We sell multirotors, planes and model cars to hobby pilots. They want a level picture while the craft pitches, and a camera that they can tilt on command.
We need a single-axis tilt gimbal for a 19 mm FPV camera.

1. Camera: 19 mm wide and high, body up to 15 mm deep, 24 mm long over a lens up to 14 mm across. It weighs 8 to 20 g, centred 9.5 mm ahead of its back. Four M1.4 × 5 screws come with it and enter its back on a 15.7 mm square.
2. The camera's 1.3 mm video cable has plugs of 11 × 3 × 1.5 mm fitted at both ends.
3. Tilt ±120° from level, at up to 1,500°/s. Hold ±0.1° in steady flight.
4. Keep aim through short manoeuvres at 10 g. Survive a hand that turns the camera against the end of its travel with 0.3 N m.
5. At most 65 mm wide, 45 mm deep and 25 mm high, camera level, without camera and wiring. At most 25 g without camera.
6. It hangs in three airframe brackets, 0.6 mm thick, each with a 3.9 mm hole narrowed by flats 2.6 mm apart. Two holes are 51 mm apart; the third lies midway, 32.6 mm behind them. There is free room above and below for the camera's swing.
7. Propeller vibration must not blur the picture.
8. Supply 7 to 26 V; at most 3.3 W with the camera held fast.
9. Our looms end in a seven-way plug at 1.0 mm pitch for power, serial link and three PWM signals.
10. Dry-weather use. Airborne dust must not jam it.
11. The pilot changes the camera with a screwdriver, gimbal in place.
12. 1,500 a year. Cost aim: US$45 made and assembled, tooling spread over two years.

The designer's answer:

**What the camera asks of the axis**

1. **The load cases come from a 20 g camera at 10 g.** That is 0.020 × 98.1 = 2 N on the cradle. The second case is the hand's 0.3 N m at the end of travel, which is 60 times the motor's peak torque, so solid stops must take it.

2. **The camera's seat lies 6 mm behind the axis.** The heaviest camera is then centred 3.5 mm ahead of the axis: 70 g mm. I estimate that the cradle and its board give back 27 g mm. The remaining 43 g mm need 0.42 mN m in level flight and 4.2 mN m at 10 g. An 8 g camera roughly balances. Moving the seat 2 mm further back would balance heavy cameras better, but the cradle's sweep would grow from 14.1 to 16.0 mm and the whole frame with it. Light cameras would then be tail-heavy.

**Turning it without backlash**

3. **The motor drives the cradle directly.** A small geared motor would be lighter for its torque, but 0.05 mm of backlash at an 8 mm gear radius is 0.36°, against ±0.1° allowed. Speed is no obstacle: 1,500°/s is 26 rad/s, which generates 0.27 V at 10.2 mN m/A, out of 5 V.

4. **The motor is a flat outer-rotor drum, 20 mm across.** Nine wound teeth, 16.8 mm across, face a 12-pole magnet ring of 17.2 mm bore, so the air gap is 0.2 mm. The ring is magnetised with a 10° skew, one cogging period. I rate the motor at 3.5 mN m, with 5 mN m at the 0.5 A limit. A winding at 100 °C still gives about 4.4 mN m. With friction left out, the rating therefore covers a 20 g camera at eight times its weight continuously, and at ten times only in bursts.

5. **The camera is held at both ends.** On the motor's two bearings alone, 2.8 mm apart, 2 N at 13 mm would load the nearer one with 2 × 15.8 / 2.8 = 11 N. A third bearing in an idle arm brings that down to about 1 N.

6. **Three bearings on one line must not fight each other.** Boring both arms in line after assembly would cost an operation on every unit. Instead the idle bearing goes in last. Its seat is 0.3 mm wider than the bearing, the cradle's pivot centres it, and epoxy fills the gap. The price is that neither this bearing nor the cables inside it can be changed easily.

**Getting two cables through a turning joint**

7. **The idle pivot is hollow and slit.** Its bore is 3.5 mm, too small for the camera's plug with its wires folded beside it (4.1 mm). The cables are laid in sideways through a 1.5 mm slit, and a slit silicone sleeve shuts them in. The plugs pass only the idle arm's 7.2 mm bore and the loose idle bearing's 5 mm bore. A slip ring would add friction and contacts to a joint that never makes a full turn.

8. **Stops protect the cables.** A lug on the idle arm meets a sector on the cradle at ±124°, four degrees past the controller's limit. They meet at about 5.15 mm radius, so the hand's force is 300 / 5.15 = 58 N. On 0.7 × 0.8 mm of contact that is 104 MPa, well below the yield of 6061-T6.

9. **A gyro board rides behind the camera.** It measures the picture's own motion. A magnet on the shaft and a Hall chip give the angle for the motor and the travel limits. The motor side connects to the controller by a folded six-way flat cable.

**A frame that opens for the swing**

10. **Two arms, a bridge, a base and the controller board form a box.** A one-piece fork would hide the motor arm's inner face, with its stator seat, behind the other arm. Separate arms can be milled from their faces. The bridge is a 2.8 × 3 mm bar, let into both.

11. **The base is cut away under the camera.** Its front edge is √(10.1² + 10.5²) = 14.6 mm from the axis; the cradle sweeps 14.1 mm. A round cut of 8.8 mm radius lets the lens swing down and back. At the stop a 14 mm lens on a 24 mm camera clears it by about 0.4 mm. A 16 mm lens still reaches the 120° limit; longer or fatter ones lose travel.

12. **Silicone dampers hang the base from the brackets.** Each has two hollow beads, a tail that pulls it through the bracket, and a barbed key that locks it. Rigid screws would pass the vibration on. Gimbal and camera weigh 38 g, or 3.7 N at 10 g, shared by three.

**What 1,500 a year pays for**

13. **Arms, bridge and cradle are milled from 6061-T6 and anodised.** If I allow $8,000 for a casting die, two dies for the arms add $5 to each of 3,000 units, over a tenth of the cost aim, and the bores and threads would still need cutting. Milling asks for pockets with cutter-sized corners and holes that a jig can reach.

14. **Base and side cover are moulded,** in PA6-GF30 and PC-ABS. Both open in a straight pull, so the tools stay simple. The dampers are pressed in silicone over brass inserts.

15. **Motor parts follow their function.** The laminations are stamped from 0.35 mm electrical steel, 12,000 a year. The can is turned from free-cutting steel to carry flux, the bell from aluminium, and the shaft from stainless 303, ground where the bearings sit.

16. **Bought:** bearings (682ZZ twice, 675ZZ once), magnets, wave washer, spacer, inserts, sockets, sleeving, cables and M1.4 screws throughout.

**Assembly**

- Bond eight laminations on the sleeve, coat the stack and wind it; bond it into the motor arm.
- Fit bearings, wave washer and shaft; press on the rotor; bond in the sensor magnet.
- Fit the angle board, leads and flat cable.
- Fit gyro board and cables to the cradle; screw the cradle to the rotor.
- Add bridge, idle arm, side cover, controller and base with its dampers.
- With every frame screw tight, bond in the idle bearing; plug in and clip the harness.

**Service**

- Point the camera straight down. Its four screws then face up, in the open.
- Pull the keys to take the gimbal off the craft.

**Check against the brief**

1. Camera: met; 19.3 mm between the cheeks, lens clear to the stop.
2. Video cable and plugs: met; the plugs pass a 5 mm bore. The cable's life under ±120° of twist isn't shown; it has to be cycled first.
3. Travel: met, ±120°. Speed: met by voltage. Holding ±0.1°: to be tested.
4. 10 g: 4.2 mN m against 5 cold and 4.4 hot, before friction and cable twist; to be tested. If it falls short, the cradle needs a counterweight for heavy cameras. Hand load: the stop's contact holds, but the idle arm's thin ring, the idle bearing (which takes most of the stop's 58 N as well) and the dampers (9 N at the rear one) are to be worked out and tested before release.
5. Size: met, 57.8 × 40.5 × 22.5 mm. Mass: met, 18 g.
6. Brackets: met; damper blocks of 3.8 × 2.5 mm enter the holes.
7. Vibration: to be tested, once the dampers' resonance is worked out against the propellers' speeds.
8. Supply: a step-down converter on the controller makes 5 V from 7 to 26 V; to be tested. Power: (2.5 W motor + 0.3 W logic) / 0.85 = 3.3 W, without margin; to be tested. A full 0.2 A at the head-tracking socket makes it 4.5 W, a miss, so whatever plugs in there needs its own supply.
9. Looms: met, by a seven-way socket on the controller.
10. Dry use: accepted; the controller is bare. Dust: the bell is closed and the bearings shielded, but a 0.35 mm gap stays open beside the arm; to be tested. If grit jams it, the arm needs a lip over the gap.
11. Camera change: met for cameras that take the fitted cable's plug; the cable itself stays in the bonded bearing. I have yet to ask the buyer whether all the cameras do.
12. Cost: not costed; parts, assembly and tooling must be priced against the US$45 before tools are ordered. Milled arms, the bonded idle bearing and the bare controller serve the aim.

Without power the camera swings freely. I accept that in place of a brake.

design.py (build123d, millimetres) builds the pieces and their assembly, and ends with product, the parts list, where each made piece names the folder of its shop programs. Its other words: bodies: what moves as one, the first standing still; joins: how the copies of a body hold; joints: a tree, each at 0 in the pose drawn; stops: copies that meet at the end of a range; cables: drawn only; order: each copy with the way it comes from, and how far; show: about six seconds of the product at work; stands: false if it is held, hung or bolted down; mounted: what a wall, door or bench holds; in_place: wound, tied or threaded where it sits; carries: the load of its use; yearly: how many are made in a year; spec: the ratings, loads, sizes and flows of such a product; drives: what moves each axis; tools: tool points with their payload. Part 1 of 2:

FILE: design.py
"""Single-axis tilt gimbal for a 19 mm FPV camera.

x runs along the pitch axis with the motor on the left, y forward from the frame's rear face, z up from the base.
Pieces on the axis are built with their z along it, x forward and y up; "back" is a distance behind the axis.
"""
from math import cos, lcm, radians, sin, tan

from build123d import *


# Pitch axis
AXIS_Y, AXIS_Z = 17.7, 12.5
TRAVEL, STOP_ANGLE = 120, 124  # the hard stop lies past the controller's limit
DRUM_D = 20
SEAM = 0.15  # chamfer at the drum's seams
LEAD_IN = 0.2  # chamfer at seats and spigots
GLUE_GAP = 0.04  # on diameter, for adhesive
SEAT_GAP = 0.02  # on diameter, for retaining compound
SQUEEZE = 0.2  # of silicone in its hole, on diameter

# Screws, M1.4 throughout
SCREW_D, SCREW_PITCH, SCREW_CLEAR = 1.4, 0.3, 1.5
SMALL_HEAD, SINK_D, SPOT_D, SPOT_DEEP = (2, 0.5), 2.5, 2.5, 1.1
WIDE_HEAD, WIDE_CLEAR, WIDE_SPOT_D = (2.5, 0.8), 1.7, 2.8  # on mouldings
RECESS_W, RECESS_SLOT, RECESS_DEEP = 1.2, 0.3, 0.4
TAP_DEEP = 2.7  # full thread in blind holes
DRILL_DEEP = 3.2

# Base
BASE_T, BASE_HALF, BASE_REAR, BASE_FRONT, BASE_CORNER = 2, 17.5, -2, 7.6, 3
LOBE_D, NECK_W, NECK_R, BLEND_R = 6.8, 6.6, 4.5, 3
LEG_W, LEG_ANGLE = 4.8, 32
FRONT_DAMPER, REAR_DAMPER = (25.5, 23.2), (0, -9.4)
LOBES = [(-FRONT_DAMPER[0], FRONT_DAMPER[1]), FRONT_DAMPER, REAR_DAMPER]
POST_X, POST_H, POST_D, POST_Y = 14.4, 2, 2.8, 1.3
PIN_D, PIN_H, PIN_DEEP, PIN_FIT = 1.2, 0.4, 0.45, 0.25  # locates an arm
BOSS_D, BOSS_Y, BOSS_SPOT = 3.8, 5.5, 1  # screw posts
INSERT_D, INSERT_L, INSERT_FLANGE, INSERT_SUNK, INSERT_FIT = 2.5, 1.5, (3.3, 0.5), 0.4, 0.1  # moulded into each damper, and screwed to its lobe
LENS_ROOM_R, LENS_ROOM_Y = 8.8, 10.2  # on a camera 24 long, a 14 mm lens swings down to the stop and a 16 mm one to the limit

# Damper, from the top of the base
BEAD_D, WAIST_D, BEAD_H, BELLOWS_TOP = 4.75, 3.7, 1.8, 2.7
BLOCK_D, BLOCK_T, BLOCK_TOP, BLOCK_BLEND = 3.8, 2.5, 5.5, 1
KEY_SLOT_W, KEY_SLOT_H, KEY_SLOT_Z = 1.6, 0.45, 4.45
TAIL_FOOT, TAIL_TIP, TAIL_TOP, TAIL_R = (1.7, 2.7), (1.5, 2), 9.6, 0.4
EYE_FOOT, EYE_TIP, EYE_TOP = 1.2, 0.45, 8.4
GRIP_L, GRIP_FLARE, GRIP_EDGE, DAMPER_H = 3, 0.6, 0.15, 10.7
# The airframe's brackets, 0.6 thick, have a hole of 3.9 with flats 2.6 apart. Each lies on a damper's upper bead, under a barbed key in its slot
KEY_T, KEY_NECK, KEY_END, KEY_HEAD_W, KEY_BARB_W, KEY_TIP_W = 0.5, 2.6, 1.1, 2.4, 2.2, 1.2

# Motor arm, from its outer face
ARM_X, ARM_H, ARM_T, ARM_BLEND, ARM_EDGE = -20.5, 17, 2.75, 3, 0.25
STEP_BACK, STEP_T, BLOCK_BACK, ARM_W = 10.3, 5.3, 14.5, 7.35
CORNER_W = 1  # 30 degree chamfer at the rear corner
RIM, LEDGE, LEDGE_DEEP, FLOOR_DEEP = 0.65, 0.6, 1.4, 1.9
CHANNEL_DEEP, CHANNEL_BACK = 4.5, 11
CUTTER_R = 0.8  # inside corners of the small pockets
HUB_D, HUB_H = 8.6, 0.65
LAND_D, LAND_H = 15, 0.35  # lengthens the three threads
PAD_D = 3
ANGLE_SCREWS = [(0, 5.5), (0, -5.5)]
COVER_SCREW = 6
LEAD_R, LEAD_ANGLE, LEAD_PITCH, LEAD_SLOT = 6.2, 130, 1.5, (1.6, 4.6)  # phase leads, above the flat cable's socket

# Bridge between the arms
BRIDGE_W, BRIDGE_H, BRIDGE_DROP, BRIDGE_FIT, BRIDGE_LET_IN = 2.8, 3, 3.2, 0.02, 0.8
BRIDGE_RELIEF, BRIDGE_END = 1.1, 3.8  # in its front, where the cradle sweeps past
BRIDGE_BACK = BLOCK_BACK + BRIDGE_W / 2
SEAT_TOP, SEAT_BOTTOM = -BRIDGE_DROP + BRIDGE_H / 2, -BRIDGE_DROP - BRIDGE_H / 2

# Idle arm, from its inner face
IDLE_X, IDLE_D, IDLE_T = 12.8, 16, 2.9
WINDOW_D, IDLE_HUB_D, WINDOW_FROM, WINDOW_TO = 13.4, 9.4, 22, 125
POCKET_DEEP, POCKET_TOP, POCKET_R = 2.1, 6.8, 0.55  # round corner
WAY_BACK, WAY_UP, WAY_H, WAY_R = 13.2, 2.2, 5.8, 1.3  # notch through which the inertial harness is plugged from outside
CLIP_SCREW = (-6, -1.5)
LUG_IN, LUG_OUT, LUG_H, LUG_ANGLE = 4.8, 6.2, 1.1, 12  # stop lug, ahead of the axis
IDLE_BEARING = (5, 8, 2.5)  # 675ZZ, also sold as MR85ZZ
# The idle bearing goes in last, from outside, when every screw of the frame is tight. The pivot centres it in a wide seat
# and epoxy fills the gap, so that it stands on the motor's axis wherever the arm has come to lie
IDLE_BOND, IDLE_SHOULDER, IDLE_SHOULDER_D = 0.15, 0.4, 7.2
IDLE_SEAT_D = IDLE_BEARING[1] + 2 * IDLE_BOND

# Side cover, outward from the motor arm's face
COVER_FIT, COVER_WALL = 0.1, 1
PANEL_H, PANEL_W, PANEL_BEVEL = 1.1, 12.8, (0.8, 1.5)
DOME_D, DOME_RIM, DOME_H = 15, 1.5, 1.9
TAB_FROM, TAB_TO, TAB_LOW, TAB_BEVEL, TAB_CORNER = 2, 10, 0.6, 0.6, 0.9
COVER_SEAT, COVER_BOSS_D = 0.4, 4.8
SLOT_Y, SLOT_DEEP = (0.4, 4.1), 0.5
FLAP_Y, FLAP_DEEP = (-6.85, -2.9), 2.45
PRY_BACK, PRY_SIZE = 15.4, (1.2, 0.4)

# Stator
TEETH, LAMINATIONS, LAMINATION_T = 9, 8, 0.35
STATOR_D, STATOR_BORE, YOKE_D, TOOTH_W, SHOE_T, SLOT_MOUTH, SLOT_R = 16.8, 7, 8.6, 1.3, 0.5, 1.4, 0.2
STATOR_FLAT = 3.2  # from the axis: keys the sheets to the sleeve, so that their teeth line up
STACK = LAMINATIONS * LAMINATION_T
INSULATION = 0.1  # epoxy over the slots and both ends of the bonded stack
COIL_FROM, COIL_TO, COIL_T = 4.6, 7.4, 0.65
MOTOR_BEARING = (2, 5, 2.3)  # 682ZZ
MOTOR_SEAT_D = MOTOR_BEARING[1] + SEAT_GAP
SPACER = (2.05, 3, 0.5)  # between the inner rings
WAVE_WASHER = (4, 4.9, 0.15)  # as fitted; it pushes the outer bearing's sliding outer ring off the shoulder, and takes up the axial play of both bearings
SLEEVE_COLLAR_D, SLEEVE_COLLAR, SLEEVE_L, SHOULDER_D, SHOULDER = 8.2, 0.75, 6.5, 4.3, SPACER[2] - WAVE_WASHER[2]
SPIGOT_L = ARM_T + HUB_H - FLOOR_DEEP
SLEEVE_X = ARM_X + FLOOR_DEEP
STACK_X = SLEEVE_X + SPIGOT_L + SLEEVE_COLLAR
NOSE_X = SLEEVE_X + SLEEVE_L
INNER_BEARING_X = NOSE_X - MOTOR_BEARING[2]
OUTER_BEARING_X = INNER_BEARING_X - SPACER[2] - MOTOR_BEARING[2]

# Rotor
CAN_X, CAN_L = -17.4, 4.9
CAN_BORE = 19
MAGNET_BORE, MAGNET_L = 17.2, 3
POLES = 12
POLE_SKEW = 360 / lcm(POLES, TEETH)  # magnetised on a slant from face to face, so that the rotor doesn't cog
BELL_X, BELL_T = CAN_X + CAN_L, 1.5
BELL_SPIGOT, BELL_SPIGOT_BORE, BELL_RECESS_D, BELL_WEB, BELL_BOSS_D, BELL_PAD_D = 1, 17.8, 17.6, 0.6, 2.9, 3
ROTOR_SCREWS, ROTOR_SCREW_R, ROTOR_SCREW_L = 3, 7.2, 2.5
PILOT_D, PILOT_H, PILOT_FIT = 3.5, 1.1, 0.03  # the bell's hub centres the cradle
SHAFT_D, SHAFT_PRESS, SHAFT_LEAD_IN = MOTOR_BEARING[0], 0.02, 0.1
HEAD_D, HEAD_L, HEAD_NECK_D, HEAD_NECK, CUP_DEEP = 4, 1.1, 2.9, 0.3, 0.5  # the shaft's head
SENSOR_MAGNET = (3, 1)
SHAFT_BORE = SHAFT_D - SHAFT_PRESS
CRADLE_X = BELL_X + BELL_T
SHAFT_L = CRADLE_X + PILOT_H - OUTER_BEARING_X

# Cradle, from its face on the bell
CAMERA_W, CAMERA_ROOM = 19, 0.3  # 19 mm micro FPV camera
CAMERA_HOLES, CAMERA_SPOT_D, CAMERA_SPOT_BACK = 15.7, 2.6, 8.2  # its four M1.4 screws
DISC_T, DISC_LAP, DISC_CLEAR, DISC_BLEND = 1.1, 0.3, 0.15, 6
SEAT_BACK, TOP_BACK, REAR_BACK, REAR_H, CRADLE_EDGE = 6, 9.65, 12.8, 12, 0.2
LIGHT_IN, LIGHT_OUT, LIGHT_HALF, LIGHT_R, LIGHT_DEEP = 2.8, 8.8, 43, 1.3, 1.3  # openings between the disc's screws; the closed bell lies behind them
CRADLE_W = DISC_T + CAMERA_W + CAMERA_ROOM
CRADLE_MID = (DISC_T + CRADLE_W) / 2
CHEEK_T, CHEEK_D, CHEEK_BACK, CHEEK_SLOPE = 1.9, 9, 10.4, 7
SECTOR_R, SECTOR_H, SECTOR_ANGLE = 5.5, 1.2, 180 - STOP_ANGLE - LUG_ANGLE  # stop sector, behind the axis
PIVOT_SHOULDER_D, PIVOT_FIT = 5.8, 0.01
PIVOT_SLIT = 1.5  # the cables are laid into the pivot through it, so that no plug has to pass its bore
PIVOT_END = IDLE_X + IDLE_SHOULDER + IDLE_BEARING[2] - CRADLE_X
RECESS_WALL, RECESS_CORNER, RECESS_R, RECESS_BACK = 0.8, 12.2, 2.6, 9.4
ROOM_H, ROOM_BAY, WINDOW_H, RIB_W, RIB_BACK = 11.4, (11.4, 14.2), 10.4, 2.8, 10.7  # the windows let the camera's heat out
FLUTE_DEEP = 2.3  # cable way along the idle cheek, beside the camera
IMU_SCREW_Y = 3.7

# Cables through the pivot
HARNESS_D = 0.95  # four wires of 0.39 outside, AWG 36 of 7 x 0.05 copper alloy, as the SUR plug takes them
VIDEO_D, VIDEO_PLUG = 1.3, (3, 11, 1.5)  # the camera's twenty micro-coaxial wires of 0.25; either plug goes lengthwise through the idle bearing
HARNESS_BEND, VIDEO_BEND = 3, 4
PAIR_PITCH = 1.15
# Sleeves that keep the wires off the metal, and the clips that squeeze them
SLEEVING_WALL, BUSH_L, BUSH_PROUD, BUSH_SLIT, RELIEF_L = 0.35, 4.3, 0.2, 0.2, 3.5
CLIP_T, CLIP_W, CLIP_REACH, CLIP_ROOM, CLIP_GAP = 0.3, 3.1, 3.5, (3, 1.8), 0.1

# Flat cable of six ways, with its contacts on opposite faces, bought folded
FLAT_T, FOLD_STEP, FOLD_BACK, FLAT_DROP, FLAT_EXIT_X = 0.15, 0.5, 11.3, 4, -17.7

# Controller board, about the middle of its holes
BOARD_LEFT, BOARD_RIGHT, BOARD_T, BOARD_R = -19.3, 15.9, 1.6, 1
NOTCH_X, NOTCH_Y, NOTCH_R = -15.9, -2, 0.5
BOARD_HOLE_D, BOARD_HOLE_Y = 1.6, 6.5
INDEX_HOLE, INDEX_HOLE_D = (11.1, 7.5), 0.5
BOARD_HOLES = [(sx * POST_X, sy * BOARD_HOLE_Y) for sx in (-1, 1) for sy in (-1, 1)]
# Sockets on it: x, y, turn; the mouths of the side-entry ones face -y before the turn
MAIN_SOCKET, UPGRADE_SOCKET = (5.55, 6.5, 0), (13.25, 0, 90)
LINK_SOCKET, FLEX_SOCKET = (-6.1, 5.05, -90), (-15.35, 1.1, 0)
IMU_SOCKET = (10.7, WAY_UP, 90)  # on the inner face, its mouth at the idle arm's notch

# Angle board (x rearward from the axis) and inertial board (x toward the motor)
SMALL_BOARD_T = 0.8
ANGLE_FRONT, ANGLE_REAR, ANGLE_H, ANGLE_CORNERS = 3.2, 8.8, 14.2, (1.2, 5.2)
ANGLE_SOCKET = (4.6, 0, 90)
PHASE_HOLE_D = 0.5
IMU_BOARD = (-6.4, 7.4, -5.2, 5.2)
IMU_BOARD_SOCKET = (4.9, IMU_SCREW_Y - CLIP_REACH, -90)

# Sockets as sold: JST SH 1.0, JST SUR 0.8 and a 0.5 mm flat-cable socket; housing and contacts are one solid
SH_PITCH, SH_T, SH_DEEP, SH_WALL = 1, 2.9, 4.25, 0.5
SUR_PITCH, SUR_BODY, SUR_MOUTH, SUR_PLUG_L, SUR_GRIP = 0.8, (5.4, 2.7, 1.75), (4.2, 2, 1.1), 3, 0.02
FLEX_PITCH, FLEX_BODY, FLEX_MOUTH = 0.5, (4.8, 3.4, 0.9), (3.6, 1.6, 0.35)

LOW = (Align.CENTER, Align.CENTER, Align.MIN)
HIGH = (Align.CENTER, Align.CENTER, Align.MAX)


def polar(r, angle):
    return r * cos(radians(angle)), r * sin(radians(angle))


def span(x0, x1, y0, y1, radius=0):
    """A rectangle between its edges."""
    with BuildSketch(mode=Mode.PRIVATE) as sketch:
        with Locations(((x0 + x1) / 2, (y0 + y1) / 2)):
            Rectangle(x1 - x0, y1 - y0)
        if radius:
            fillet(sketch.vertices(), radius)
    return sketch.sketch


def keyhole(d, h, back, blend=0):
    """A circle about the axis with a parallel tail behind it."""
    with BuildSketch(mode=Mode.PRIVATE) as sketch:
        Circle(d / 2)
        add(span(-back, 0, -h / 2, h / 2))
        if blend:
            fillet(sketch.vertices().filter_by(lambda v: -back + 1 < v.X < -1), blend)
    return sketch.sketch


def sector(r_in, r_out, middle, half):
    with BuildSketch(mode=Mode.PRIVATE) as sketch:
        Polygon((0, 0), polar(3 * r_out, middle - half), polar(3 * r_out, middle + half), align=None)
        Circle(r_out, mode=Mode.INTERSECT)
        if r_in:
            Circle(r_in, mode=Mode.SUBTRACT)
    return sketch.sketch


def section(*corners):
    """The half section of a round piece, as (diameter, z)."""
    with BuildSketch(Plane.XZ, mode=Mode.PRIVATE) as sketch:
        with BuildLine():
            Polyline([(d / 2, z) for d, z in corners], close=True)
        make_face()
    return sketch.sketch


def hole_at(place, along, d, deep):
    """A blind hole from a point on a face."""
    with BuildPart(Plane(place, z_dir=along), mode=Mode.PRIVATE) as hole:
        Cylinder(d / 2, deep, align=LOW)
    return hole.part


def tapped_at(place, along):
    """A blind M1.4 hole: the thread, and the drill's run beyond it."""
    with BuildPart(mode=Mode.PRIVATE) as hole:
        add(hole_at(place, along, SCREW_D, TAP_DEEP))
        add(hole_at(place, along, SCREW_D - SCREW_PITCH, DRILL_DEEP))
    return hole.part


def arm_holes(z):
    """Where an arm takes the two board screws, the base screw and the base's pin: (place, direction)."""
    board = [((-AXIS_Y, y, z), (1, 0, 0)) for y in (BOARD_HOLE_Y, -BOARD_HOLE_Y)]
    return board + [((BOSS_Y - AXIS_Y, -ARM_H / 2, z), (0, 1, 0))], ((POST_Y - AXIS_Y, -ARM_H / 2, z), (0, 1, 0))


def make_base():
    with BuildPart() as base:
        with BuildSketch() as plan:
            side_x, side_y = polar(LEG_W / 2, -LEG_ANGLE)
            slope = tan(radians(LEG_ANGLE))
            outer, inner = (FRONT_DAMPER[0] + side_x, FRONT_DAMPER[1] + side_y), (FRONT_DAMPER[0] - side_x, FRONT_DAMPER[1] - side_y)
            knee = (BASE_HALF, outer[1] - (outer[0] - BASE_HALF) / slope)
            crotch = (inner[0] - (inner[1] - BASE_FRONT) * slope, BASE_FRONT)
            half = [(NECK_W / 2, REAR_DAMPER[1]), (NECK_W / 2, BASE_REAR), (BASE_HALF, BASE_REAR), knee, outer, inner, crotch]
            Polygon(*half, *[(-x, y) for x, y in reversed(half)], align=None)
            with Locations(*LOBES):
                Circle(LOBE_D / 2)
            for (x, y), near, radius in ((half[1], 0.1, NECK_R), (half[2], 0.1, BASE_CORNER), (knee, 0.1, NECK_R), (crotch, 0.1, BLEND_R)):
                fillet(plan.vertices().filter_by(lambda v: abs(abs(v.X) - x) + abs(v.Y - y) < near), radius)
            fillet(plan.vertices().filter_by(lambda v: FRONT_DAMPER[1] - LOBE_D / 2 < v.Y < FRONT_DAMPER[1]), BLEND_R)
            with Locations((0, LENS_ROOM_Y)):
                Circle(LENS_ROOM_R, mode=Mode.SUBTRACT)
            fillet(plan.vertices().filter_by(lambda v: abs(v.X) < LENS_ROOM_R and abs(v.Y - BASE_FRONT) < 0.01), 1)
        extrude(amount=BASE_T)
        with Locations(*[(s * POST_X, POST_Y, BASE_T) for s in (-1, 1)]):
            Cylinder(POST_D / 2, POST_H, align=LOW)
            Cylinder((PIN_D - PIN_FIT) / 2, POST_H + PIN_H, align=LOW)
        with Locations(*[(s * POST_X, BOSS_Y, 0) for s in (-1, 1)]):
            Cylinder(BOSS_D / 2, BASE_T + POST_H, align=LOW)
            Cylinder(WIDE_CLEAR / 2, BASE_T + POST_H, align=LOW, mode=Mode.SUBTRACT)
            Cylinder(WIDE_SPOT_D / 2, BOSS_SPOT, align=LOW, mode=Mode.SUBTRACT)
        with Locations(*LOBES):
            Cylinder(WIDE_CLEAR / 2, BASE_T, align=LOW, mode=Mode.SUBTRACT)
            Cylinder(WIDE_SPOT_D / 2, WIDE_HEAD[1], align=LOW, mode=Mode.SUBTRACT)
        with Locations(*[(x, y, BASE_T) for x, y in LOBES]):
            Cylinder((INSERT_D + INSERT_FIT) / 2, INSERT_SUNK, align=HIGH, mode=Mode.SUBTRACT)
    return base.part


def make_insert():
    """Its flange is bonded in the damper's lower bead, and its shank stands out as a pilot."""
    flange_d, flange_t = INSERT_FLANGE
    top = INSERT_L - INSERT_SUNK
    with BuildPart() as insert:
        revolve(section((SCREW_D, -INSERT_SUNK), (INSERT_D - 0.2, -INSERT_SUNK), (INSERT_D, 0.1 - INSERT_SUNK), (INSERT_D, top - flange_t),
                        (flange_d, top - flange_t), (flange_d, top), (SCREW_D, top)), axis=Axis.Z)
    return insert.part


def damper_body():
    """The damper before its insert and hollow."""
    with BuildPart(mode=Mode.PRIVATE) as damper:
        with BuildSketch(Plane.XZ) as half:
            with BuildLine():
                for k in (0, 1):
                    ThreePointArc((WAIST_D / 2, k * BEAD_H), (BEAD_D / 2, (k + 0.5) * BEAD_H), (WAIST_D / 2, (k + 1) * BEAD_H))
                Polyline((WAIST_D / 2, 2 * BEAD_H), (0, 2 * BEAD_H), (0, 0), (WAIST_D / 2, 0))
            make_face()
            add(span(0, BLOCK_D / 2, 1.5 * BEAD_H, BLOCK_TOP))
            fillet(half.vertices().sort_by_distance((BLOCK_D / 2, 2 * BEAD_H, 0))[0], BLOCK_BLEND)
        revolve(axis=Axis.Z)
        with Locations(*[(s * (BLOCK_T + BEAD_D) / 2, 0, 2 * BEAD_H) for s in (-1, 1)]):
            Box(BEAD_D, BEAD_D, BLOCK_TOP, align=LOW, mode=Mode.SUBTRACT)
        # Pull tail and its grip
        for z, size in ((BLOCK_TOP, TAIL_FOOT), (TAIL_TOP, TAIL_TIP)):
            with BuildSketch(Plane.XY.offset(z)):
                RectangleRounded(*size, TAIL_R)
        loft(ruled=True)
        for z, size in ((TAIL_TOP, TAIL_TIP), (TAIL_TOP + GRIP_FLARE, (GRIP_L, TAIL_TIP[1])), (DAMPER_H, (GRIP_L, TAIL_TIP[1]))):
            with BuildSketch(Plane.XY.offset(z)):
                RectangleRounded(*size, TAIL_R)
        loft(ruled=True)
        fillet(damper.edges().group_by(Axis.Z)[-1], GRIP_EDGE)
        # The eye lets the tail stretch; the slot takes the key
        with BuildSketch(Plane.YZ) as openings:
            Polygon((-EYE_FOOT / 2, BLOCK_TOP), (EYE_FOOT / 2, BLOCK_TOP), (EYE_TIP / 2, EYE_TOP), (-EYE_TIP / 2, EYE_TOP), align=None)
            fillet(openings.vertices().group_by(Axis.Y)[-1], 0.2)
            with Locations((0, KEY_SLOT_Z)):
                Rectangle(KEY_SLOT_W, KEY_SLOT_H)
        extrude(amount=BEAD_D, both=True, mode=Mode.SUBTRACT)
    return damper.part


def make_damper():
    with BuildPart() as damper:
        add(damper_body())
        add(make_insert(), mode=Mode.SUBTRACT)
        Cylinder(SCREW_D / 2, BELLOWS_TOP, align=LOW, mode=Mode.SUBTRACT)
    return damper.part


def key_outline():
    """Head, neck and barbed tip, along x."""
    neck, end = KEY_NECK / 2, KEY_NECK / 2 + KEY_END
    half = [(-end, KEY_HEAD_W / 2), (-neck, KEY_HEAD_W / 2), (-neck, KEY_SLOT_W / 2), (neck, KEY_SLOT_W / 2), (neck, KEY_BARB_W / 2), (end, KEY_TIP_W / 2)]
    return [(x, -y) for x, y in half] + half[::-1]


def make_key():
    with BuildPart() as key:
        with BuildSketch():
            Polygon(*key_outline(), align=None)
        extrude(amount=KEY_T)
    return key.part


def motor_arm_outline():
    return keyhole(DRUM_D, ARM_H, AXIS_Y, ARM_BLEND)


def cover_pocket():
    """The seat of the cover's skirt, open at the rear."""
    return keyhole(DRUM_D - 2 * RIM, ARM_H - 2 * RIM, AXIS_Y + 2, ARM_BLEND + RIM)


def board_pocket():
    """Inside the ledge, round the pads of the angle board and the cover."""
    inset = 2 * (RIM + LEDGE)
    with BuildSketch(mode=Mode.PRIVATE) as sketch:
        add(keyhole(DRUM_D - inset, ARM_H - inset, AXIS_Y + 2, ARM_BLEND + RIM + LEDGE))
        for x, y in (*ANGLE_SCREWS, (COVER_SCREW, 0)):
            with Locations((2 * x, 2 * y)):
                SlotCenterToCenter(2 * abs(x + y), PAD_D, rotation=90 * (x == 0), mode=Mode.SUBTRACT)
        fillet(sketch.vertices().filter_by(lambda v: v.X > -PAD_D and abs(Vector(v).length - (DRUM_D - inset) / 2) < 0.01), CUTTER_R)
    return sketch.sketch


def channel():
    """The flat cable's way out at the rear; it stops short of the base screw."""
    top, step = ARM_H / 2 - RIM, -BLOCK_BACK + 0.4
    with BuildSketch(mode=Mode.PRIVATE) as sketch:
        Polygon((-AXIS_Y - 2, -top), (step, -top), (step, SEAT_BOTTOM), (-CHANNEL_BACK, SEAT_BOTTOM), (-CHANNEL_BACK, top), (-AXIS_Y - 2, top), align=None)
        fillet(sketch.vertices().filter_by(lambda v: v.X > -AXIS_Y and (abs(v.Y) > top - 0.1 or v.X > step + 0.1)), 1.3)
    return sketch.sketch


def land():
    with BuildSketch(mode=Mode.PRIVATE) as sketch:
        Circle(LAND_D / 2)
        add(span(-LAND_D, -HUB_D / 2 - 0.2, -LAND_D, LAND_D), mode=Mode.SUBTRACT)
    return sketch.sketch


def lead_slot(more=0):
    with BuildSketch(mode=Mode.PRIVATE) as sketch:
        with Locations(polar(LEAD_R, LEAD_ANGLE)):
            SlotOverall(LEAD_SLOT[1] + more, LEAD_SLOT[0] + more, rotation=LEAD_ANGLE + 90)
    return sketch.sketch


def lead_place(along):
    """A point on the slot's middle line, as (forward, up)."""
    (x, y), (dx, dy) = polar(LEAD_R, LEAD_ANGLE), polar(along, LEAD_ANGLE + 90)
    return x + dx, y + dy


PHASE_HOLES = [(-x, y) for x, y in (lead_place(k * LEAD_PITCH) for k in (-1, 0, 1))]


def make_motor_arm():
    with BuildPart() as arm:
        extrude(motor_arm_outline(), amount=ARM_T)
        chamfer(arm.edges().group_by(Axis.Z)[0].filter_by(lambda e: e.center().X > -AXIS_Y + 0.1), ARM_EDGE)
        with BuildSketch(Plane.XY.offset(ARM_T)):
            Circle(HUB_D / 2)
        extrude(amount=HUB_H)
        extrude(land().moved(Pos(Z=ARM_T)), amount=LAND_H, dir=(0, 0, 1))
        extrude(span(-AXIS_Y, -STEP_BACK, -ARM_H / 2, ARM_H / 2).moved(Pos(Z=ARM_T)), amount=STEP_T - ARM_T)
        # Board posts above and below the bridge's seat; the lower one runs on over the base screw
        with BuildSketch(Plane.XY.offset(STEP_T)):
            add(span(-AXIS_Y, -BLOCK_BACK, SEAT_TOP, ARM_H / 2))
            add(span(-AXIS_Y, -STEP_BACK, -ARM_H / 2, SEAT_BOTTOM))
        extrude(amount=ARM_W - STEP_T)
        with BuildSketch(Plane.XZ):
            Polygon((-AXIS_Y, 0), (-AXIS_Y + CORNER_W * tan(radians(30)), 0), (-AXIS_Y, CORNER_W), align=None)
        extrude(amount=ARM_H, both=True, mode=Mode.SUBTRACT)
        for pocket, deep in ((cover_pocket(), LEDGE_DEEP), (board_pocket(), FLOOR_DEEP), (channel(), CHANNEL_DEEP)):
            extrude(pocket, amount=deep, dir=(0, 0, 1), mode=Mode.SUBTRACT)
        with BuildSketch():
            Circle(STATOR_BORE / 2)
            with Locations(*ANGLE_SCREWS, (COVER_SCREW, 0)):
                Circle(SCREW_D / 2)
            add(lead_slot())
            with Locations((-BRIDGE_BACK, -BRIDGE_DROP)):
                Circle(SCREW_CLEAR / 2)
        extrude(amount=ARM_W, mode=Mode.SUBTRACT)
        with Locations((0, 0, ARM_T + HUB_H)):
            Cone(STATOR_BORE / 2, STATOR_BORE / 2 + LEAD_IN, LEAD_IN, align=HIGH, mode=Mode.SUBTRACT)
        screws, pin = arm_holes(-POST_X - ARM_X)
        add([*(tapped_at(*hole) for hole in screws), hole_at(*pin, PIN_D, PIN_DEEP)], mode=Mode.SUBTRACT)
    return arm.part


def idle_arm_outline():
    with BuildSketch(mode=Mode.PRIVATE) as sketch:
        add(keyhole(IDLE_D, IDLE_D, AXIS_Y))
        # A pad brings the underside down to the base's posts
        Polygon((-AXIS_Y, -ARM_H / 2), (-STEP_BACK, -ARM_H / 2), (-STEP_BACK + 2, -IDLE_D / 2), (-AXIS_Y, -IDLE_D / 2), align=None)
    return sketch.sketch


def idle_windows():
    r = (WINDOW_D + IDLE_HUB_D) / 4
    with BuildSketch(mode=Mode.PRIVATE) as sketch:
        for start in (WINDOW_FROM, -WINDOW_TO):
            with BuildLine(mode=Mode.PRIVATE):
                middle = CenterArc((0, 0), r, start, WINDOW_TO - WINDOW_FROM)
            SlotArc(middle, (WINDOW_D - IDLE_HUB_D) / 2)
    return sketch.sketch


def idle_pocket():
    with BuildSketch(mode=Mode.PRIVATE) as sketch:
        add(span(-BLOCK_BACK, 0, SEAT_BOTTOM, POCKET_TOP))
        Circle(IDLE_D / 2, mode=Mode.SUBTRACT)
        fillet(sketch.vertices(), POCKET_R)
    return sketch.sketch


def idle_notch():
    return span(-AXIS_Y - 2 * WAY_R, -WAY_BACK, WAY_UP - WAY_H / 2, WAY_UP + WAY_H / 2, WAY_R)


def make_idle_arm():
    with BuildPart() as arm:
        extrude(idle_arm_outline(), amount=IDLE_T, dir=(0, 0, 1))
        extrude(sector(LUG_IN, LUG_OUT, 0, LUG_ANGLE), amount=LUG_H, dir=(0, 0, -1))
        extrude(idle_windows(), amount=IDLE_T, dir=(0, 0, 1), mode=Mode.SUBTRACT)
        extrude(idle_pocket(), amount=POCKET_DEEP, dir=(0, 0, 1), mode=Mode.SUBTRACT)
        extrude(span(-AXIS_Y, -BLOCK_BACK + 1, SEAT_BOTTOM, SEAT_TOP), amount=BRIDGE_LET_IN, mode=Mode.SUBTRACT)
        with BuildSketch():
            Circle(IDLE_SHOULDER_D / 2)
            add(idle_notch())
            with Locations(CLIP_SCREW):
                Circle(SCREW_D / 2)
            with Locations((-BRIDGE_BACK, -BRIDGE_DROP)):
                Circle(SCREW_CLEAR / 2)
        extrude(amount=IDLE_T, mode=Mode.SUBTRACT)
        with Locations((0, 0, IDLE_T)):
            Cylinder(IDLE_SEAT_D / 2, IDLE_T - IDLE_SHOULDER, align=HIGH, mode=Mode.SUBTRACT)
            Cone(IDLE_SEAT_D / 2, IDLE_SEAT_D / 2 + LEAD_IN * tan(radians(30)), LEAD_IN, align=HIGH, mode=Mode.SUBTRACT)
        with Locations((-BRIDGE_BACK, -BRIDGE_DROP, IDLE_T)):
            Cylinder(SPOT_D / 2, SPOT_DEEP, align=HIGH, mode=Mode.SUBTRACT)
        screws, pin = arm_holes(POST_X - IDLE_X)
        add([*(tapped_at(*hole) for hole in screws), hole_at(*pin, PIN_D, PIN_DEEP)], mode=Mode.SUBTRACT)
    return arm.part


BRIDGE_X = ARM_X + STEP_T
BRIDGE_L = IDLE_X + BRIDGE_LET_IN - BRIDGE_X
BRIDGE_HOLES = [((0, 0, 0), (0, 0, 1)), ((0, 0, BRIDGE_L), (0, 0, -1))]


def make_bridge():
    with BuildPart() as bridge:
        Box(BRIDGE_W, BRIDGE_H - BRIDGE_FIT, BRIDGE_L, align=LOW)
        chamfer(bridge.edges().filter_by(Axis.X), LEAD_IN)
        with Locations((BRIDGE_W / 2, 0, BRIDGE_L / 2)):
            Box(2 * BRIDGE_RELIEF, BRIDGE_H, BRIDGE_L - 2 * BRIDGE_END, mode=Mode.SUBTRACT)
        add([tapped_at(*hole) for hole in BRIDGE_HOLES], mode=Mode.SUBTRACT)
    return bridge.part


def cover_body(wall):
    """The cover's outside, or with a wall the room in it. z points outward, x rearward."""
    r, half, rear = DRUM_D / 2 - RIM - COVER_FIT - wall, ARM_H / 2 - RIM - COVER_FIT - wall, AXIS_Y - wall
    shoulder, rim_r = -0.45 * wall, DOME_D / 2 - 0.45 * wall
    with BuildPart(mode=Mode.PRIVATE) as body:
        with BuildSketch(Plane.YZ):
            top = PANEL_W / 2 - 0.3 * wall
            Polygon((-half, -LEDGE_DEEP), (half, -LEDGE_DEEP), (half, shoulder), (top, PANEL_H - wall), (-top, PANEL_H - wall), (-half, shoulder), align=None)
        extrude(amount=rear)
        with BuildSketch(Plane.XZ):
            Polygon((rear - PANEL_BEVEL[0], PANEL_H - wall), (rear, PANEL_H - wall - PANEL_BEVEL[1]), (rear, PANEL_H - wall), align=None)
        extrude(amount=half, both=True, mode=Mode.SUBTRACT)
        with BuildSketch(Plane.XZ):
            with BuildLine():
                Polyline((0, DOME_H - wall), (0, -LEDGE_DEEP), (r, -LEDGE_DEEP), (r, shoulder), (rim_r, DOME_RIM - wall))
                TangentArc((0, DOME_H - wall), (rim_r, DOME_RIM - wall), tangent=(1, 0))
            make_face()
        revolve(axis=Axis.Z)
    return body.part


def vent_slot():
    with BuildPart(mode=Mode.PRIVATE) as slot:
        extrude(span(AXIS_Y - COVER_WALL - 0.5, AXIS_Y, *SLOT_Y).moved(Pos(Z=-SLOT_DEEP)), amount=SLOT_DEEP - LEDGE_DEEP)
    return slot.part


def make_cover():
    half = ARM_H / 2 - RIM - COVER_FIT
    with BuildPart() as cover:
        add(cover_body(0))
        # Raised tab behind the dome
        with BuildSketch(Plane.XY.offset(-LEDGE_DEEP)) as tab:
            add(span(TAB_FROM, TAB_TO, TAB_LOW, half))
            chamfer(tab.vertices().group_by(Axis.X)[-1], TAB_CORNER)
        raised = extrude(amount=LEDGE_DEEP + DOME_RIM - TAB_BEVEL)
        extrude(raised.faces().sort_by(Axis.Z)[-1], amount=TAB_BEVEL, taper=45)
        add(cover_body(COVER_WALL), mode=Mode.SUBTRACT)
        # Flap that closes the arm's open end
        with BuildSketch(Plane.XY.offset(-LEDGE_DEEP)):
            add(span(AXIS_Y - COVER_WALL, AXIS_Y, *FLAP_Y))
        extrude(amount=LEDGE_DEEP - FLAP_DEEP)
        with Locations((-COVER_SCREW, 0, -LEDGE_DEEP)):
            Cylinder(COVER_BOSS_D / 2, LEDGE_DEEP + DOME_RIM - COVER_WALL + 0.3, align=LOW)
        with Locations((-COVER_SCREW, 0, COVER_SEAT)):
            Cylinder(WIDE_SPOT_D / 2, DOME_H, align=LOW, mode=Mode.SUBTRACT)
            Cylinder(WIDE_CLEAR / 2, LEDGE_DEEP + COVER_SEAT, align=HIGH, mode=Mode.SUBTRACT)
        # Vent slot in the rear wall, pry notch in the lower edge
        add(vent_slot(), mode=Mode.SUBTRACT)
        with Locations((PRY_BACK, -half, -0.1)):
            Box(PRY_SIZE[0], 2 * PRY_SIZE[1], PANEL_H, align=LOW, mode=Mode.SUBTRACT)
    return cover.part


def beyond_flat(distance):
    return span(-STATOR_BORE, -distance, -STATOR_BORE / 2, STATOR_BORE / 2)


def make_sleeve():
    fit, seat, c = STATOR_BORE - SEAT_GAP, MOTOR_SEAT_D, LEAD_IN
    collar, shoulder = SPIGOT_L + SLEEVE_COLLAR, SLEEVE_L - MOTOR_BEARING[2]
    with BuildPart() as sleeve:
        revolve(section((seat + 2 * c, 0), (fit - 2 * c, 0), (fit, c), (fit, SPIGOT_L), (SLEEVE_COLLAR_D, SPIGOT_L), (SLEEVE_COLLAR_D, collar),
                        (STATOR_BORE - GLUE_GAP, collar), (STATOR_BORE - GLUE_GAP, SLEEVE_L - c), (STATOR_BORE - GLUE_GAP - 2 * c, SLEEVE_L),
                        (seat + 2 * c, SLEEVE_L), (seat, SLEEVE_L - c), (seat, shoulder), (SHOULDER_D, shoulder), (SHOULDER_D, shoulder - SHOULDER),
                        (seat, shoulder - SHOULDER), (seat, c)), axis=Axis.Z)
        extrude(beyond_flat(STATOR_FLAT - GLUE_GAP / 2).moved(Pos(Z=collar)), amount=SLEEVE_L - collar, mode=Mode.SUBTRACT)
    return sleeve.part


def stator_slot(lining=0):
    """One winding slot, about +x; its mouth runs out past the rim."""
    with BuildSketch(mode=Mode.PRIVATE) as sketch:
        add(sector(YOKE_D / 2 + lining, STATOR_D / 2 - SHOE_T - lining, 0, 180 / TEETH))
        for side in (-1, 1):
            Rectangle(2 * STATOR_D, TOOTH_W + 2 * lining, rotation=side * 180 / TEETH, mode=Mode.SUBTRACT)
        fillet(sketch.vertices(), SLOT_R - lining)
        add(span(COIL_TO, STATOR_D / 2 + 0.5, lining - SLOT_MOUTH / 2, SLOT_MOUTH / 2 - lining))
    return sketch.sketch


def stator_bore():
    with BuildSketch(mode=Mode.PRIVATE) as sketch:
        Circle(STATOR_BORE / 2)
        add(beyond_flat(STATOR_FLAT), mode=Mode.SUBTRACT)
    return sketch.sketch


def stator_outline():
    with BuildSketch(mode=Mode.PRIVATE) as sketch:
        Circle(STATOR_D / 2)
        add(stator_bore(), mode=Mode.SUBTRACT)
        with PolarLocations(0, TEETH):
            add(stator_slot(), mode=Mode.SUBTRACT)
    return sketch.sketch


def make_lamination():
    with BuildPart() as lamination:
        extrude(stator_outline(), amount=LAMINATION_T)
    return lamination.part


def make_insulation():
    """The stack's skin; bore and pole faces are masked."""
    with BuildPart() as skin:
        with BuildSketch(Plane.XY.offset(-INSULATION)):
            Circle(STATOR_D / 2 - INSULATION)
            Circle(SLEEVE_COLLAR_D / 2 + GLUE_GAP, mode=Mode.SUBTRACT)
            with PolarLocations(0, TEETH):
                add(stator_slot(INSULATION), mode=Mode.SUBTRACT)
        extrude(amount=STACK + 2 * INSULATION)
        extrude(stator_outline(), amount=STACK, mode=Mode.SUBTRACT)
    return skin.part


def make_coil():
    """The winding of the tooth that points along -x."""
    w, h = TOOTH_W + 2 * INSULATION, STACK + 2 * INSULATION
    with BuildPart() as coil:
        with BuildSketch(Plane.YZ.offset(-COIL_TO)):
            RectangleRounded(w + 2 * COIL_T, h + 2 * COIL_T, COIL_T)
        extrude(amount=COIL_TO - COIL_FROM)
        fillet(coil.edges().group_by(Axis.X)[0] + coil.edges().group_by(Axis.X)[-1], COIL_T / 2)
        Box(2 * STATOR_D, w, h, mode=Mode.SUBTRACT)
    return coil.part


def make_can():
    with BuildPart() as can:
        revolve(section((CAN_BORE, 0), (DRUM_D - 2 * SEAM, 0), (DRUM_D, SEAM), (DRUM_D, CAN_L - SEAM), (DRUM_D - 2 * SEAM, CAN_L), (CAN_BORE, CAN_L)), axis=Axis.Z)
    return can.part


def make_magnet_ring():
    with BuildPart() as ring:
        with BuildSketch():
            Circle((CAN_BORE - GLUE_GAP) / 2)
            Circle(MAGNET_BORE / 2, mode=Mode.SUBTRACT)
        extrude(amount=MAGNET_L)
    return ring.part


ROTOR_HOLES = [polar(ROTOR_SCREW_R, k * 360 / ROTOR_SCREWS) for k in range(ROTOR_SCREWS)]


def bell_recess():
    """Between the hub's boss and the pads of the three screws."""
    with BuildSketch(mode=Mode.PRIVATE) as sketch:
        Circle(BELL_RECESS_D / 2)
        with PolarLocations(2 * ROTOR_SCREW_R, ROTOR_SCREWS):
            SlotCenterToCenter(2 * ROTOR_SCREW_R, BELL_PAD_D, mode=Mode.SUBTRACT)
        fillet(sketch.vertices().filter_by(lambda v: abs(Vector(v).length - BELL_RECESS_D / 2) < 0.01), CUTTER_R)
        Circle(BELL_BOSS_D / 2, mode=Mode.SUBTRACT)
    return sketch.sketch


def make_bell():
    """Closed, so that no dust reaches the bearings or the air gap from the cradle's side."""
    fit, pilot, boss, top, c = CAN_BORE - SEAT_GAP, PILOT_D - PILOT_FIT, NOSE_X - BELL_X, BELL_T + PILOT_H, LEAD_IN
    with BuildPart() as bell:
        revolve(section((SHAFT_BORE, boss + SHAFT_LEAD_IN), (SHAFT_BORE + 2 * SHAFT_LEAD_IN, boss), (BELL_BOSS_D, boss), (BELL_BOSS_D, 0),
                        (BELL_SPIGOT_BORE, 0), (BELL_SPIGOT_BORE, -BELL_SPIGOT), (fit - 2 * c, -BELL_SPIGOT), (fit, c - BELL_SPIGOT), (fit, 0),
                        (DRUM_D - 2 * SEAM, 0), (DRUM_D, SEAM), (DRUM_D, BELL_T - SEAM), (DRUM_D - 2 * SEAM, BELL_T),
                        (pilot, BELL_T), (pilot, top - c), (pilot - 2 * c, top), (SHAFT_BORE, top)), axis=Axis.Z)
        extrude(bell_recess(), amount=BELL_T - BELL_WEB, dir=(0, 0, 1), mode=Mode.SUBTRACT)
        with BuildSketch():
            with Locations(*ROTOR_HOLES):
                Circle(SCREW_D / 2)
        extrude(amount=BELL_T, mode=Mode.SUBTRACT)
    return bell.part


def make_shaft():
    """Its head carries the sensor magnet and bears on the outer bearing's inner ring; the bell is pressed on until rings and spacer stand solid."""
    cup, c = SENSOR_MAGNET[0] + GLUE_GAP, LEAD_IN
    with BuildPart() as shaft:
        revolve(section((0, CUP_DEEP - HEAD_L), (cup, CUP_DEEP - HEAD_L), (cup, -HEAD_L), (HEAD_D, -HEAD_L), (HEAD_D, -HEAD_NECK), (HEAD_NECK_D, 0),
                        (SHAFT_D, 0), (SHAFT_D, SHAFT_L - c), (SHAFT_D - 2 * c, SHAFT_L), (0, SHAFT_L)), axis=Axis.Z)
    return shaft.part


def plain_ring(bore, d, length):
    with BuildPart() as ring:
        with BuildSketch():
            Circle(d / 2)
            Circle(bore / 2, mode=Mode.SUBTRACT)
        extrude(amount=length)
    return ring.part


def make_spacer():
    return plain_ring(*SPACER)


def make_wave_washer():
    """The room that its three waves take"""
    return plain_ring(*WAVE_WASHER)


def make_sensor_magnet():
    with BuildPart() as magnet:
        Cylinder(SENSOR_MAGNET[0] / 2, SENSOR_MAGNET[1], align=LOW)
        chamfer(magnet.edges().filter_by(GeomType.CIRCLE), 0.15)
    return magnet.part


def bearing_ring(size, outer):
    bore, d, w = size
    race, shield = bore + 0.3 * (d - bore), d - 0.25 * (d - bore)
    with BuildPart() as ring:
        if outer:
            revolve(section((shield, 0), (d - 0.2, 0), (d, 0.1), (d, w - 0.1), (d - 0.2, w), (shield, w), (shield, w - 0.15), (race + 0.06, w - 0.15),
                            (race + 0.06, 0.15), (shield, 0.15)), axis=Axis.Z)
        else:
            revolve(section((bore + 0.2, 0), (race, 0), (race, w), (bore + 0.2, w), (bore, w - 0.1), (bore, 0.1)), axis=Axis.Z)
    return ring.part


def make_motor_bearing_outer():
    return bearing_ring(MOTOR_BEARING, True)


def make_motor_bearing_inner():
    return bearing_ring(MOTOR_BEARING, False)


def make_idle_bearing_outer():
    return bearing_ring(IDLE_BEARING, True)


def make_idle_bearing_inner():
    return bearing_ring(IDLE_BEARING, False)


def cradle_back():
    """The section of the camera's seat, with its two sloping edges."""
    with BuildSketch(mode=Mode.PRIVATE) as sketch:
        upper = [(-SEAT_BACK, CAMERA_W / 2), (-TOP_BACK, CAMERA_W / 2), (-REAR_BACK, REAR_H / 2)]
        Polygon(*upper, *[(x, -y) for x, y in reversed(upper)], align=None)
    return sketch.sketch


def cradle_outline():
    with BuildSketch(mode=Mode.PRIVATE) as sketch:
        add(keyhole(DRUM_D, CAMERA_W, TOP_BACK, DISC_BLEND))
        add(cradle_back())
    return sketch.sketch


def idle_cheek():
    with BuildSketch(mode=Mode.PRIVATE) as sketch:
        Circle(CHEEK_D / 2)
        x, y = polar(CHEEK_D / 2, 90 + CHEEK_SLOPE)
        end = y - (CHEEK_BACK + x) * tan(radians(CHEEK_SLOPE))
        Polygon((x, y), (-CHEEK_BACK, end), (-CHEEK_BACK, -end), (x, -y), align=None)
    return sketch.sketch


def stop_sector():
    """Its flanks meet the arm's lug, and its tail is the floor of the cable flute."""
    with BuildSketch(mode=Mode.PRIVATE) as sketch:
        add(keyhole(PIVOT_SHOULDER_D, PIVOT_SHOULDER_D, CHEEK_BACK))
        add(sector(0, SECTOR_R, 180, SECTOR_ANGLE))
    return sketch.sketch


def disc_openings():
    with BuildSketch(mode=Mode.PRIVATE) as sketch:
        with PolarLocations(0, ROTOR_SCREWS):
            add(sector(LIGHT_IN, LIGHT_OUT, 180, LIGHT_HALF))
        fillet(sketch.vertices(), LIGHT_R)
    return sketch.sketch


def cradle_recesses():
    """The pockets behind the camera, drawn across the seat (x along the axis, y up), each with its floor."""
    wide, high = (CRADLE_W - DISC_T) / 2 - RECESS_WALL, CAMERA_W / 2 - RECESS_WALL - 0.2
    with BuildSketch(mode=Mode.PRIVATE) as cross:
        RectangleRounded(2 * wide, RECESS_CORNER, RECESS_R)
        RectangleRounded(RECESS_CORNER, 2 * high, RECESS_R)
    with BuildSketch(mode=Mode.PRIVATE) as flute:
        SlotCenterPoint((wide - RECESS_R, 0), (wide + RECESS_WALL + FLUTE_DEEP - RECESS_R, 0), 2 * RECESS_R)
    with BuildSketch(mode=Mode.PRIVATE) as room:
        RectangleRounded(2 * wide, ROOM_H, RECESS_R)
        RectangleRounded(*ROOM_BAY, RECESS_R)
    windows = [span(a, b, -WINDOW_H / 2, WINDOW_H / 2, RECESS_R) for a, b in ((-wide, -RIB_W / 2), (RIB_W / 2, wide))]
    return [(flute.sketch, RECESS_BACK), (cross.sketch, RECESS_BACK), (room.sketch, RIB_BACK), *[(w, REAR_BACK) for w in windows]]


def recess_floor(back):
    return Plane((-back, 0, CRADLE_MID), x_dir=(0, 0, 1), z_dir=(-1, 0, 0))


CAMERA_SCREWS = [(sy * CAMERA_HOLES / 2, CRADLE_MID + sz * CAMERA_HOLES / 2) for sy in (-1, 1) for sz in (-1, 1)]


def make_cradle():
    cheek_top = CRADLE_W + CHEEK_T
    with BuildPart() as cradle:
        extrude(cradle_outline().moved(Pos(Z=-DISC_LAP)), amount=DISC_LAP + DISC_T, dir=(0, 0, 1))
        chamfer(cradle.edges().group_by(Axis.Z)[0], SEAM)
        Cylinder(DRUM_D / 2 + DISC_CLEAR, DISC_LAP, align=HIGH, mode=Mode.SUBTRACT)
        extrude(cradle_back().moved(Pos(Z=DISC_T)), amount=CRADLE_W - DISC_T, dir=(0, 0, 1))
        chamfer(cradle.edges().group_by(Axis.Z)[-1].filter_by(lambda e: e.center().X < -SEAT_BACK - 0.1), CRADLE_EDGE)
        extrude(idle_cheek().moved(Pos(Z=CRADLE_W)), amount=CHEEK_T, dir=(0, 0, 1))
        extrude(stop_sector().moved(Pos(Z=cheek_top)), amount=SECTOR_H, dir=(0, 0, 1))
        # Hollow pivot in the idle bearing, slit toward the front
        pivot, root = IDLE_BEARING[0] - PIVOT_FIT, cheek_top + SECTOR_H
        revolve(section((0, root), (pivot, root), (pivot, PIVOT_END - LEAD_IN), (pivot - 2 * LEAD_IN, PIVOT_END), (0, PIVOT_END)), axis=Axis.Z)
        extrude(span(0, CHEEK_D, -PIVOT_SLIT / 2, PIVOT_SLIT / 2).moved(Pos(Z=CRADLE_W)), amount=PIVOT_END - CRADLE_W, mode=Mode.SUBTRACT)
        for recess, back in cradle_recesses():
            extrude(recess_floor(back) * recess, amount=back + DRUM_D / 2, dir=(1, 0, 0), mode=Mode.SUBTRACT)
        Cylinder(PILOT_D / 2, PIVOT_END, align=LOW, mode=Mode.SUBTRACT)
        extrude(disc_openings(), amount=LIGHT_DEEP, dir=(0, 0, 1), mode=Mode.SUBTRACT)
        with Locations(*[(x, y, DISC_T) for x, y in ROTOR_HOLES]):
            CounterSinkHole(SCREW_CLEAR / 2, SINK_D / 2, DISC_T, 90)
        for y, z in CAMERA_SCREWS:
            add(hole_at((-REAR_BACK, y, z), (1, 0, 0), SCREW_CLEAR, REAR_BACK - SEAT_BACK), mode=Mode.SUBTRACT)
            add(hole_at((-REAR_BACK, y, z), (1, 0, 0), CAMERA_SPOT_D, REAR_BACK - CAMERA_SPOT_BACK), mode=Mode.SUBTRACT)
        for y in (-IMU_SCREW_Y, IMU_SCREW_Y):
            add(hole_at((-REAR_BACK, y, CRADLE_MID), (1, 0, 0), SCREW_D, REAR_BACK - RIB_BACK), mode=Mode.SUBTRACT)
    return cradle.part


def make_bush():
    """Slit, so that it goes round the cables; it is then pushed into the pivot, and shuts the pivot's own slit."""
    with BuildPart() as bush:
        with BuildSketch():
            Circle((PILOT_D + SQUEEZE) / 2)
            Circle((PILOT_D + SQUEEZE) / 2 - SLEEVING_WALL, mode=Mode.SUBTRACT)
            add(span(0, PILOT_D, -BUSH_SLIT / 2, BUSH_SLIT / 2), mode=Mode.SUBTRACT)
        extrude(amount=BUSH_L)
    return bush.part


def make_lead_bush():
    """The same sleeving, flattened in the slot of the phase leads."""
    with BuildPart() as bush:
        with BuildSketch():
            add(lead_slot(SQUEEZE))
            add(lead_slot(SQUEEZE - 2 * SLEEVING_WALL), mode=Mode.SUBTRACT)
        extrude(amount=ARM_T + LAND_H - LEDGE_DEEP)
    return bush.part


def clip_corners():
    """The middle line of the strip: foot, riser, roof and leg."""
    (wide, high), t = CLIP_ROOM, CLIP_T
    near, far = CLIP_REACH - wide / 2 - t / 2, CLIP_REACH + wide / 2 + t / 2
    return [(-CLIP_W / 2, t / 2), (near, t / 2), (near, high + t / 2), (far, high + t / 2), (far, CLIP_GAP)]


def make_clip():
    """A hook over a sleeve that lies along z; its foot lies on y = 0, with the screw at the origin. Bends have a radius of one thickness."""
    with BuildPart() as clip:
        with BuildSketch():
            with BuildLine():
                FilletPolyline(*clip_corners(), radius=1.5 * CLIP_T)
            trace(line_width=CLIP_T)
        extrude(amount=CLIP_W / 2, both=True)
        add(hole_at((0, 0, 0), (0, 1, 0), SCREW_CLEAR, CLIP_T), mode=Mode.SUBTRACT)
    return clip.part


def clipped_sleeve(wide, high):
    """Silicone as it lies in a clip, round cables of that section."""
    with BuildPart() as sleeve:
        with BuildSketch():
            with Locations((CLIP_REACH, CLIP_ROOM[1] / 2)):
                SlotOverall(CLIP_ROOM[0] + SQUEEZE, CLIP_ROOM[1] + SQUEEZE)
                SlotOverall(wide, high, mode=Mode.SUBTRACT)
        extrude(amount=RELIEF_L / 2, both=True)
    return sleeve.part


def make_relief():
    return clipped_sleeve(PAIR_PITCH + VIDEO_D + 0.05, VIDEO_D + 0.05)


def make_harness_sleeve():
    return clipped_sleeve(HARNESS_D + 0.1, HARNESS_D + 0.05)

def make_video_plug():
    """Shell, and the tongue that enters the camera's socket."""
    deep, wide, high = VIDEO_PLUG
    with BuildPart() as plug:
        Box(deep, wide, high - 0.5, align=LOW)
        Box(deep / 3, wide - 2, high, align=LOW)
    return plug.part


def make_controller():
    with BuildPart() as board:
        with BuildSketch() as outline:
            add(span(BOARD_LEFT, BOARD_RIGHT, -ARM_H / 2, ARM_H / 2))
            add(span(BOARD_LEFT, NOTCH_X, -ARM_H / 2, NOTCH_Y), mode=Mode.SUBTRACT)
            fillet(outline.vertices().filter_by(lambda v: abs(v.X - NOTCH_X) + abs(v.Y - NOTCH_Y) > 0.1), BOARD_R)
            fillet(outline.vertices().sort_by_distance((NOTCH_X, NOTCH_Y, 0))[0], NOTCH_R)
            with Locations(*BOARD_HOLES):
                Circle(BOARD_HOLE_D / 2, mode=Mode.SUBTRACT)
            with Locations(INDEX_HOLE):
                Circle(INDEX_HOLE_D / 2, mode=Mode.SUBTRACT)
        extrude(amount=BOARD_T)
    return board.part


def make_angle_board():
    with BuildPart() as board:
        with BuildSketch() as outline:
            add(span(-ANGLE_FRONT, ANGLE_REAR, -ANGLE_H / 2, ANGLE_H / 2))
            for end, corner in zip((0, -1), ANGLE_CORNERS):
                chamfer(outline.vertices().group_by(Axis.X)[end], corner)
            with Locations(*ANGLE_SCREWS):
                Circle(SCREW_CLEAR / 2, mode=Mode.SUBTRACT)
            with Locations(*PHASE_HOLES):
                Circle(PHASE_HOLE_D / 2, mode=Mode.SUBTRACT)
        extrude(amount=SMALL_BOARD_T)
    return board.part


def make_imu_board():
    with BuildPart() as board:
        with BuildSketch():
            add(span(*IMU_BOARD, BOARD_R))
            with Locations((0, IMU_SCREW_Y), (0, -IMU_SCREW_Y)):
                Circle(SCREW_CLEAR / 2, mode=Mode.SUBTRACT)
        extrude(amount=SMALL_BOARD_T)
    return board.part


def sh_housing(ways):
    """A JST SH housing with its mouth up and its keyways toward +y."""
    w = (ways + 1) * SH_PITCH + 1
    with BuildPart(mode=Mode.PRIVATE) as housing:
        Box(w, SH_T, SH_DEEP, align=LOW)
        with Locations(*[(s * w / 2, -SH_T / 2, SH_DEEP) for s in (-1, 1)]):
            Box(0.8, 2.4, 4, mode=Mode.SUBTRACT)
        with Locations(*[(s * w / 2, SH_T / 2, 0) for s in (-1, 1)]):
            Box(0.6, 0.5, 3, mode=Mode.SUBTRACT)
        with BuildSketch(Plane.XY.offset(SH_DEEP)):
            with Locations((0, -0.1)):
                Rectangle(w - 1.5, SH_T - 2 * SH_WALL + 0.1)
            with Locations((0, 0.3)):
                Rectangle(w - 0.8, 0.5)
        extrude(amount=-3.2, mode=Mode.SUBTRACT)
        with Locations((0, 0.4, 0)):
            with GridLocations(SH_PITCH, 0, ways, 1):
                Box(0.2, 0.6, SH_DEEP - 1.2, align=LOW)
    return housing.part


def make_main_socket():
    with BuildPart() as socket:
        add(sh_housing(7))
        with Locations((0, -SH_T / 2, 0)):
            with GridLocations(SH_PITCH, 0, 7, 1):
                Box(0.2, 1.2, 0.15, align=LOW)
    return socket.part


def make_upgrade_socket():
    with BuildPart() as socket:
        with Locations(Location((0, SH_DEEP / 2, SH_T / 2), (90, 0, 0))):
            add(sh_housing(3))
        with Locations((0, SH_DEEP / 2, 0)):
            with GridLocations(SH_PITCH, 0, 3, 1):
                Box(0.2, 1.4, 0.15, align=LOW)
    return socket.part


def make_link_socket():
    w, deep, h = SUR_BODY
    with BuildPart() as socket:
        Box(w, deep, h, align=LOW)
        with Locations(*[(s * w / 2, deep / 2, 0) for s in (-1, 1)]):
            Box(1.2, 0.8, 2 * h, mode=Mode.SUBTRACT)
        with Locations((0, (SUR_MOUTH[1] - deep) / 2, h / 2)):
            Box(*SUR_MOUTH, mode=Mode.SUBTRACT)
        with Locations((0, deep / 2, 0)):
            with GridLocations(SUR_PITCH, 0, 4, 1):
                Box(0.2, 0.5, 0.15, align=LOW)
    return socket.part


def make_harness_plug():
    """A JST SUR plug, lying as it does in its socket."""
    nose = SUR_MOUTH[1] - SUR_BODY[1] / 2
    with BuildPart() as plug:
        with Locations((0, nose - SUR_PLUG_L / 2, SUR_BODY[2] / 2)):
            Box(SUR_MOUTH[0] + SUR_GRIP, SUR_PLUG_L, SUR_MOUTH[2])
        with Locations((0, nose - SUR_PLUG_L + 0.3, SUR_BODY[2] / 2)):
            Box(SUR_MOUTH[0] + 0.8, 0.6, SUR_MOUTH[2])
    return plug.part


def make_flex_socket():
    w, deep, h = FLEX_BODY
    with BuildPart() as socket:
        Box(w, deep, h, align=LOW)
        with Locations((0, (FLEX_MOUTH[1] - deep) / 2, h / 2 - 0.1)):
            Box(*FLEX_MOUTH, mode=Mode.SUBTRACT)
        # Contact slots and the outline of the locking flap
        with BuildSketch(Plane.XY.offset(h)):
            with Locations((0, deep / 2 - 0.5)):
                with GridLocations(FLEX_PITCH, 0, 6, 1):
                    Rectangle(0.2, 1)
            with Locations((0, 0.1)):
                Rectangle(FLEX_MOUTH[0], 1)
                Rectangle(FLEX_MOUTH[0] - 0.3, 0.8, mode=Mode.SUBTRACT)
        extrude(amount=-0.25, mode=Mode.SUBTRACT)
        with Locations(*[(s * (w / 2 - 0.5), -deep / 2, 0) for s in (-1, 1)]):
            Box(0.35, 0.5, h, align=LOW)
    return socket.part


def cross_recess(z):
    with BuildPart(Plane.XY.offset(z), mode=Mode.PRIVATE) as recess:
        Box(RECESS_W, RECESS_SLOT, RECESS_DEEP, align=HIGH)
        Box(RECESS_SLOT, RECESS_W, RECESS_DEEP, align=HIGH)
    return recess.part


def make_screw(length, head=SMALL_HEAD):
    d, h = head
    with BuildPart() as screw:
        revolve(section((0, -length), (SCREW_D - 0.3, -length), (SCREW_D, 0.15 - length), (SCREW_D, 0), (d, 0), (d, h), (0, h)), axis=Axis.Z)
        fillet(screw.edges().filter_by(GeomType.CIRCLE).sort_by(Axis.Z)[-1], 0.2)
        add(cross_recess(h), mode=Mode.SUBTRACT)
    return screw.part


def make_rotor_screw():
    length = ROTOR_SCREW_L
    with BuildPart() as screw:
        revolve(section((0, -length), (SCREW_D - 0.3, -length), (SCREW_D, 0.15 - length), (SCREW_D, (SCREW_D - SINK_D) / 2), (SINK_D, 0), (0, 0)), axis=Axis.Z)
        add(cross_recess(0), mode=Mode.SUBTRACT)
    return screw.part


def on_axis(x, forward=0, up=0):
    """z toward the idle side, x forward."""
    return Location(Plane((x, AXIS_Y + forward, AXIS_Z + up), x_dir=(0, 1, 0), z_dir=(1, 0, 0)))


def outward(x, forward=0, up=0):
    """z toward the motor side, x rearward."""
    return on_axis(x, forward, up) * Rot(Y=180)


def on_board(place, z):
    x, y, turn = place
    return Location((x, y, z), (0, 0, turn))


def point(place, x, y, z):
    return [round(c, 2) for c in (place * Pos(x, y, z)).position]


ANGLE_X = ARM_X + LEDGE_DEEP
CONTROLLER_AT = Location(Plane((0, 0, AXIS_Z), x_dir=(1, 0, 0), z_dir=(0, -1, 0)))
ANGLE_BOARD_AT = outward(ANGLE_X)
IMU_BOARD_AT = Location(Plane((CRADLE_X + CRADLE_MID, AXIS_Y - RIB_BACK, AXIS_Z), x_dir=(-1, 0, 0), z_dir=(0, 1, 0)))
HARNESS_SOCKETS = [CONTROLLER_AT * on_board(IMU_SOCKET, 0) * Rot(Y=180), IMU_BOARD_AT * on_board(IMU_BOARD_SOCKET, SMALL_BOARD_T)]
FLEX_SOCKETS = [CONTROLLER_AT * on_board(FLEX_SOCKET, BOARD_T), ANGLE_BOARD_AT * on_board(ANGLE_SOCKET, SMALL_BOARD_T)]
STATOR_TURN = Rot(Z=LEAD_ANGLE - 180)  # the tooth over the sleeve's flat faces the slot of the leads
DAMPERS_AT = [Location((x, y, BASE_T), (0, 0, 90 if x == 0 else 180 * (x > 0))) for x, y in LOBES]
OUTER_X = IDLE_X + IDLE_T
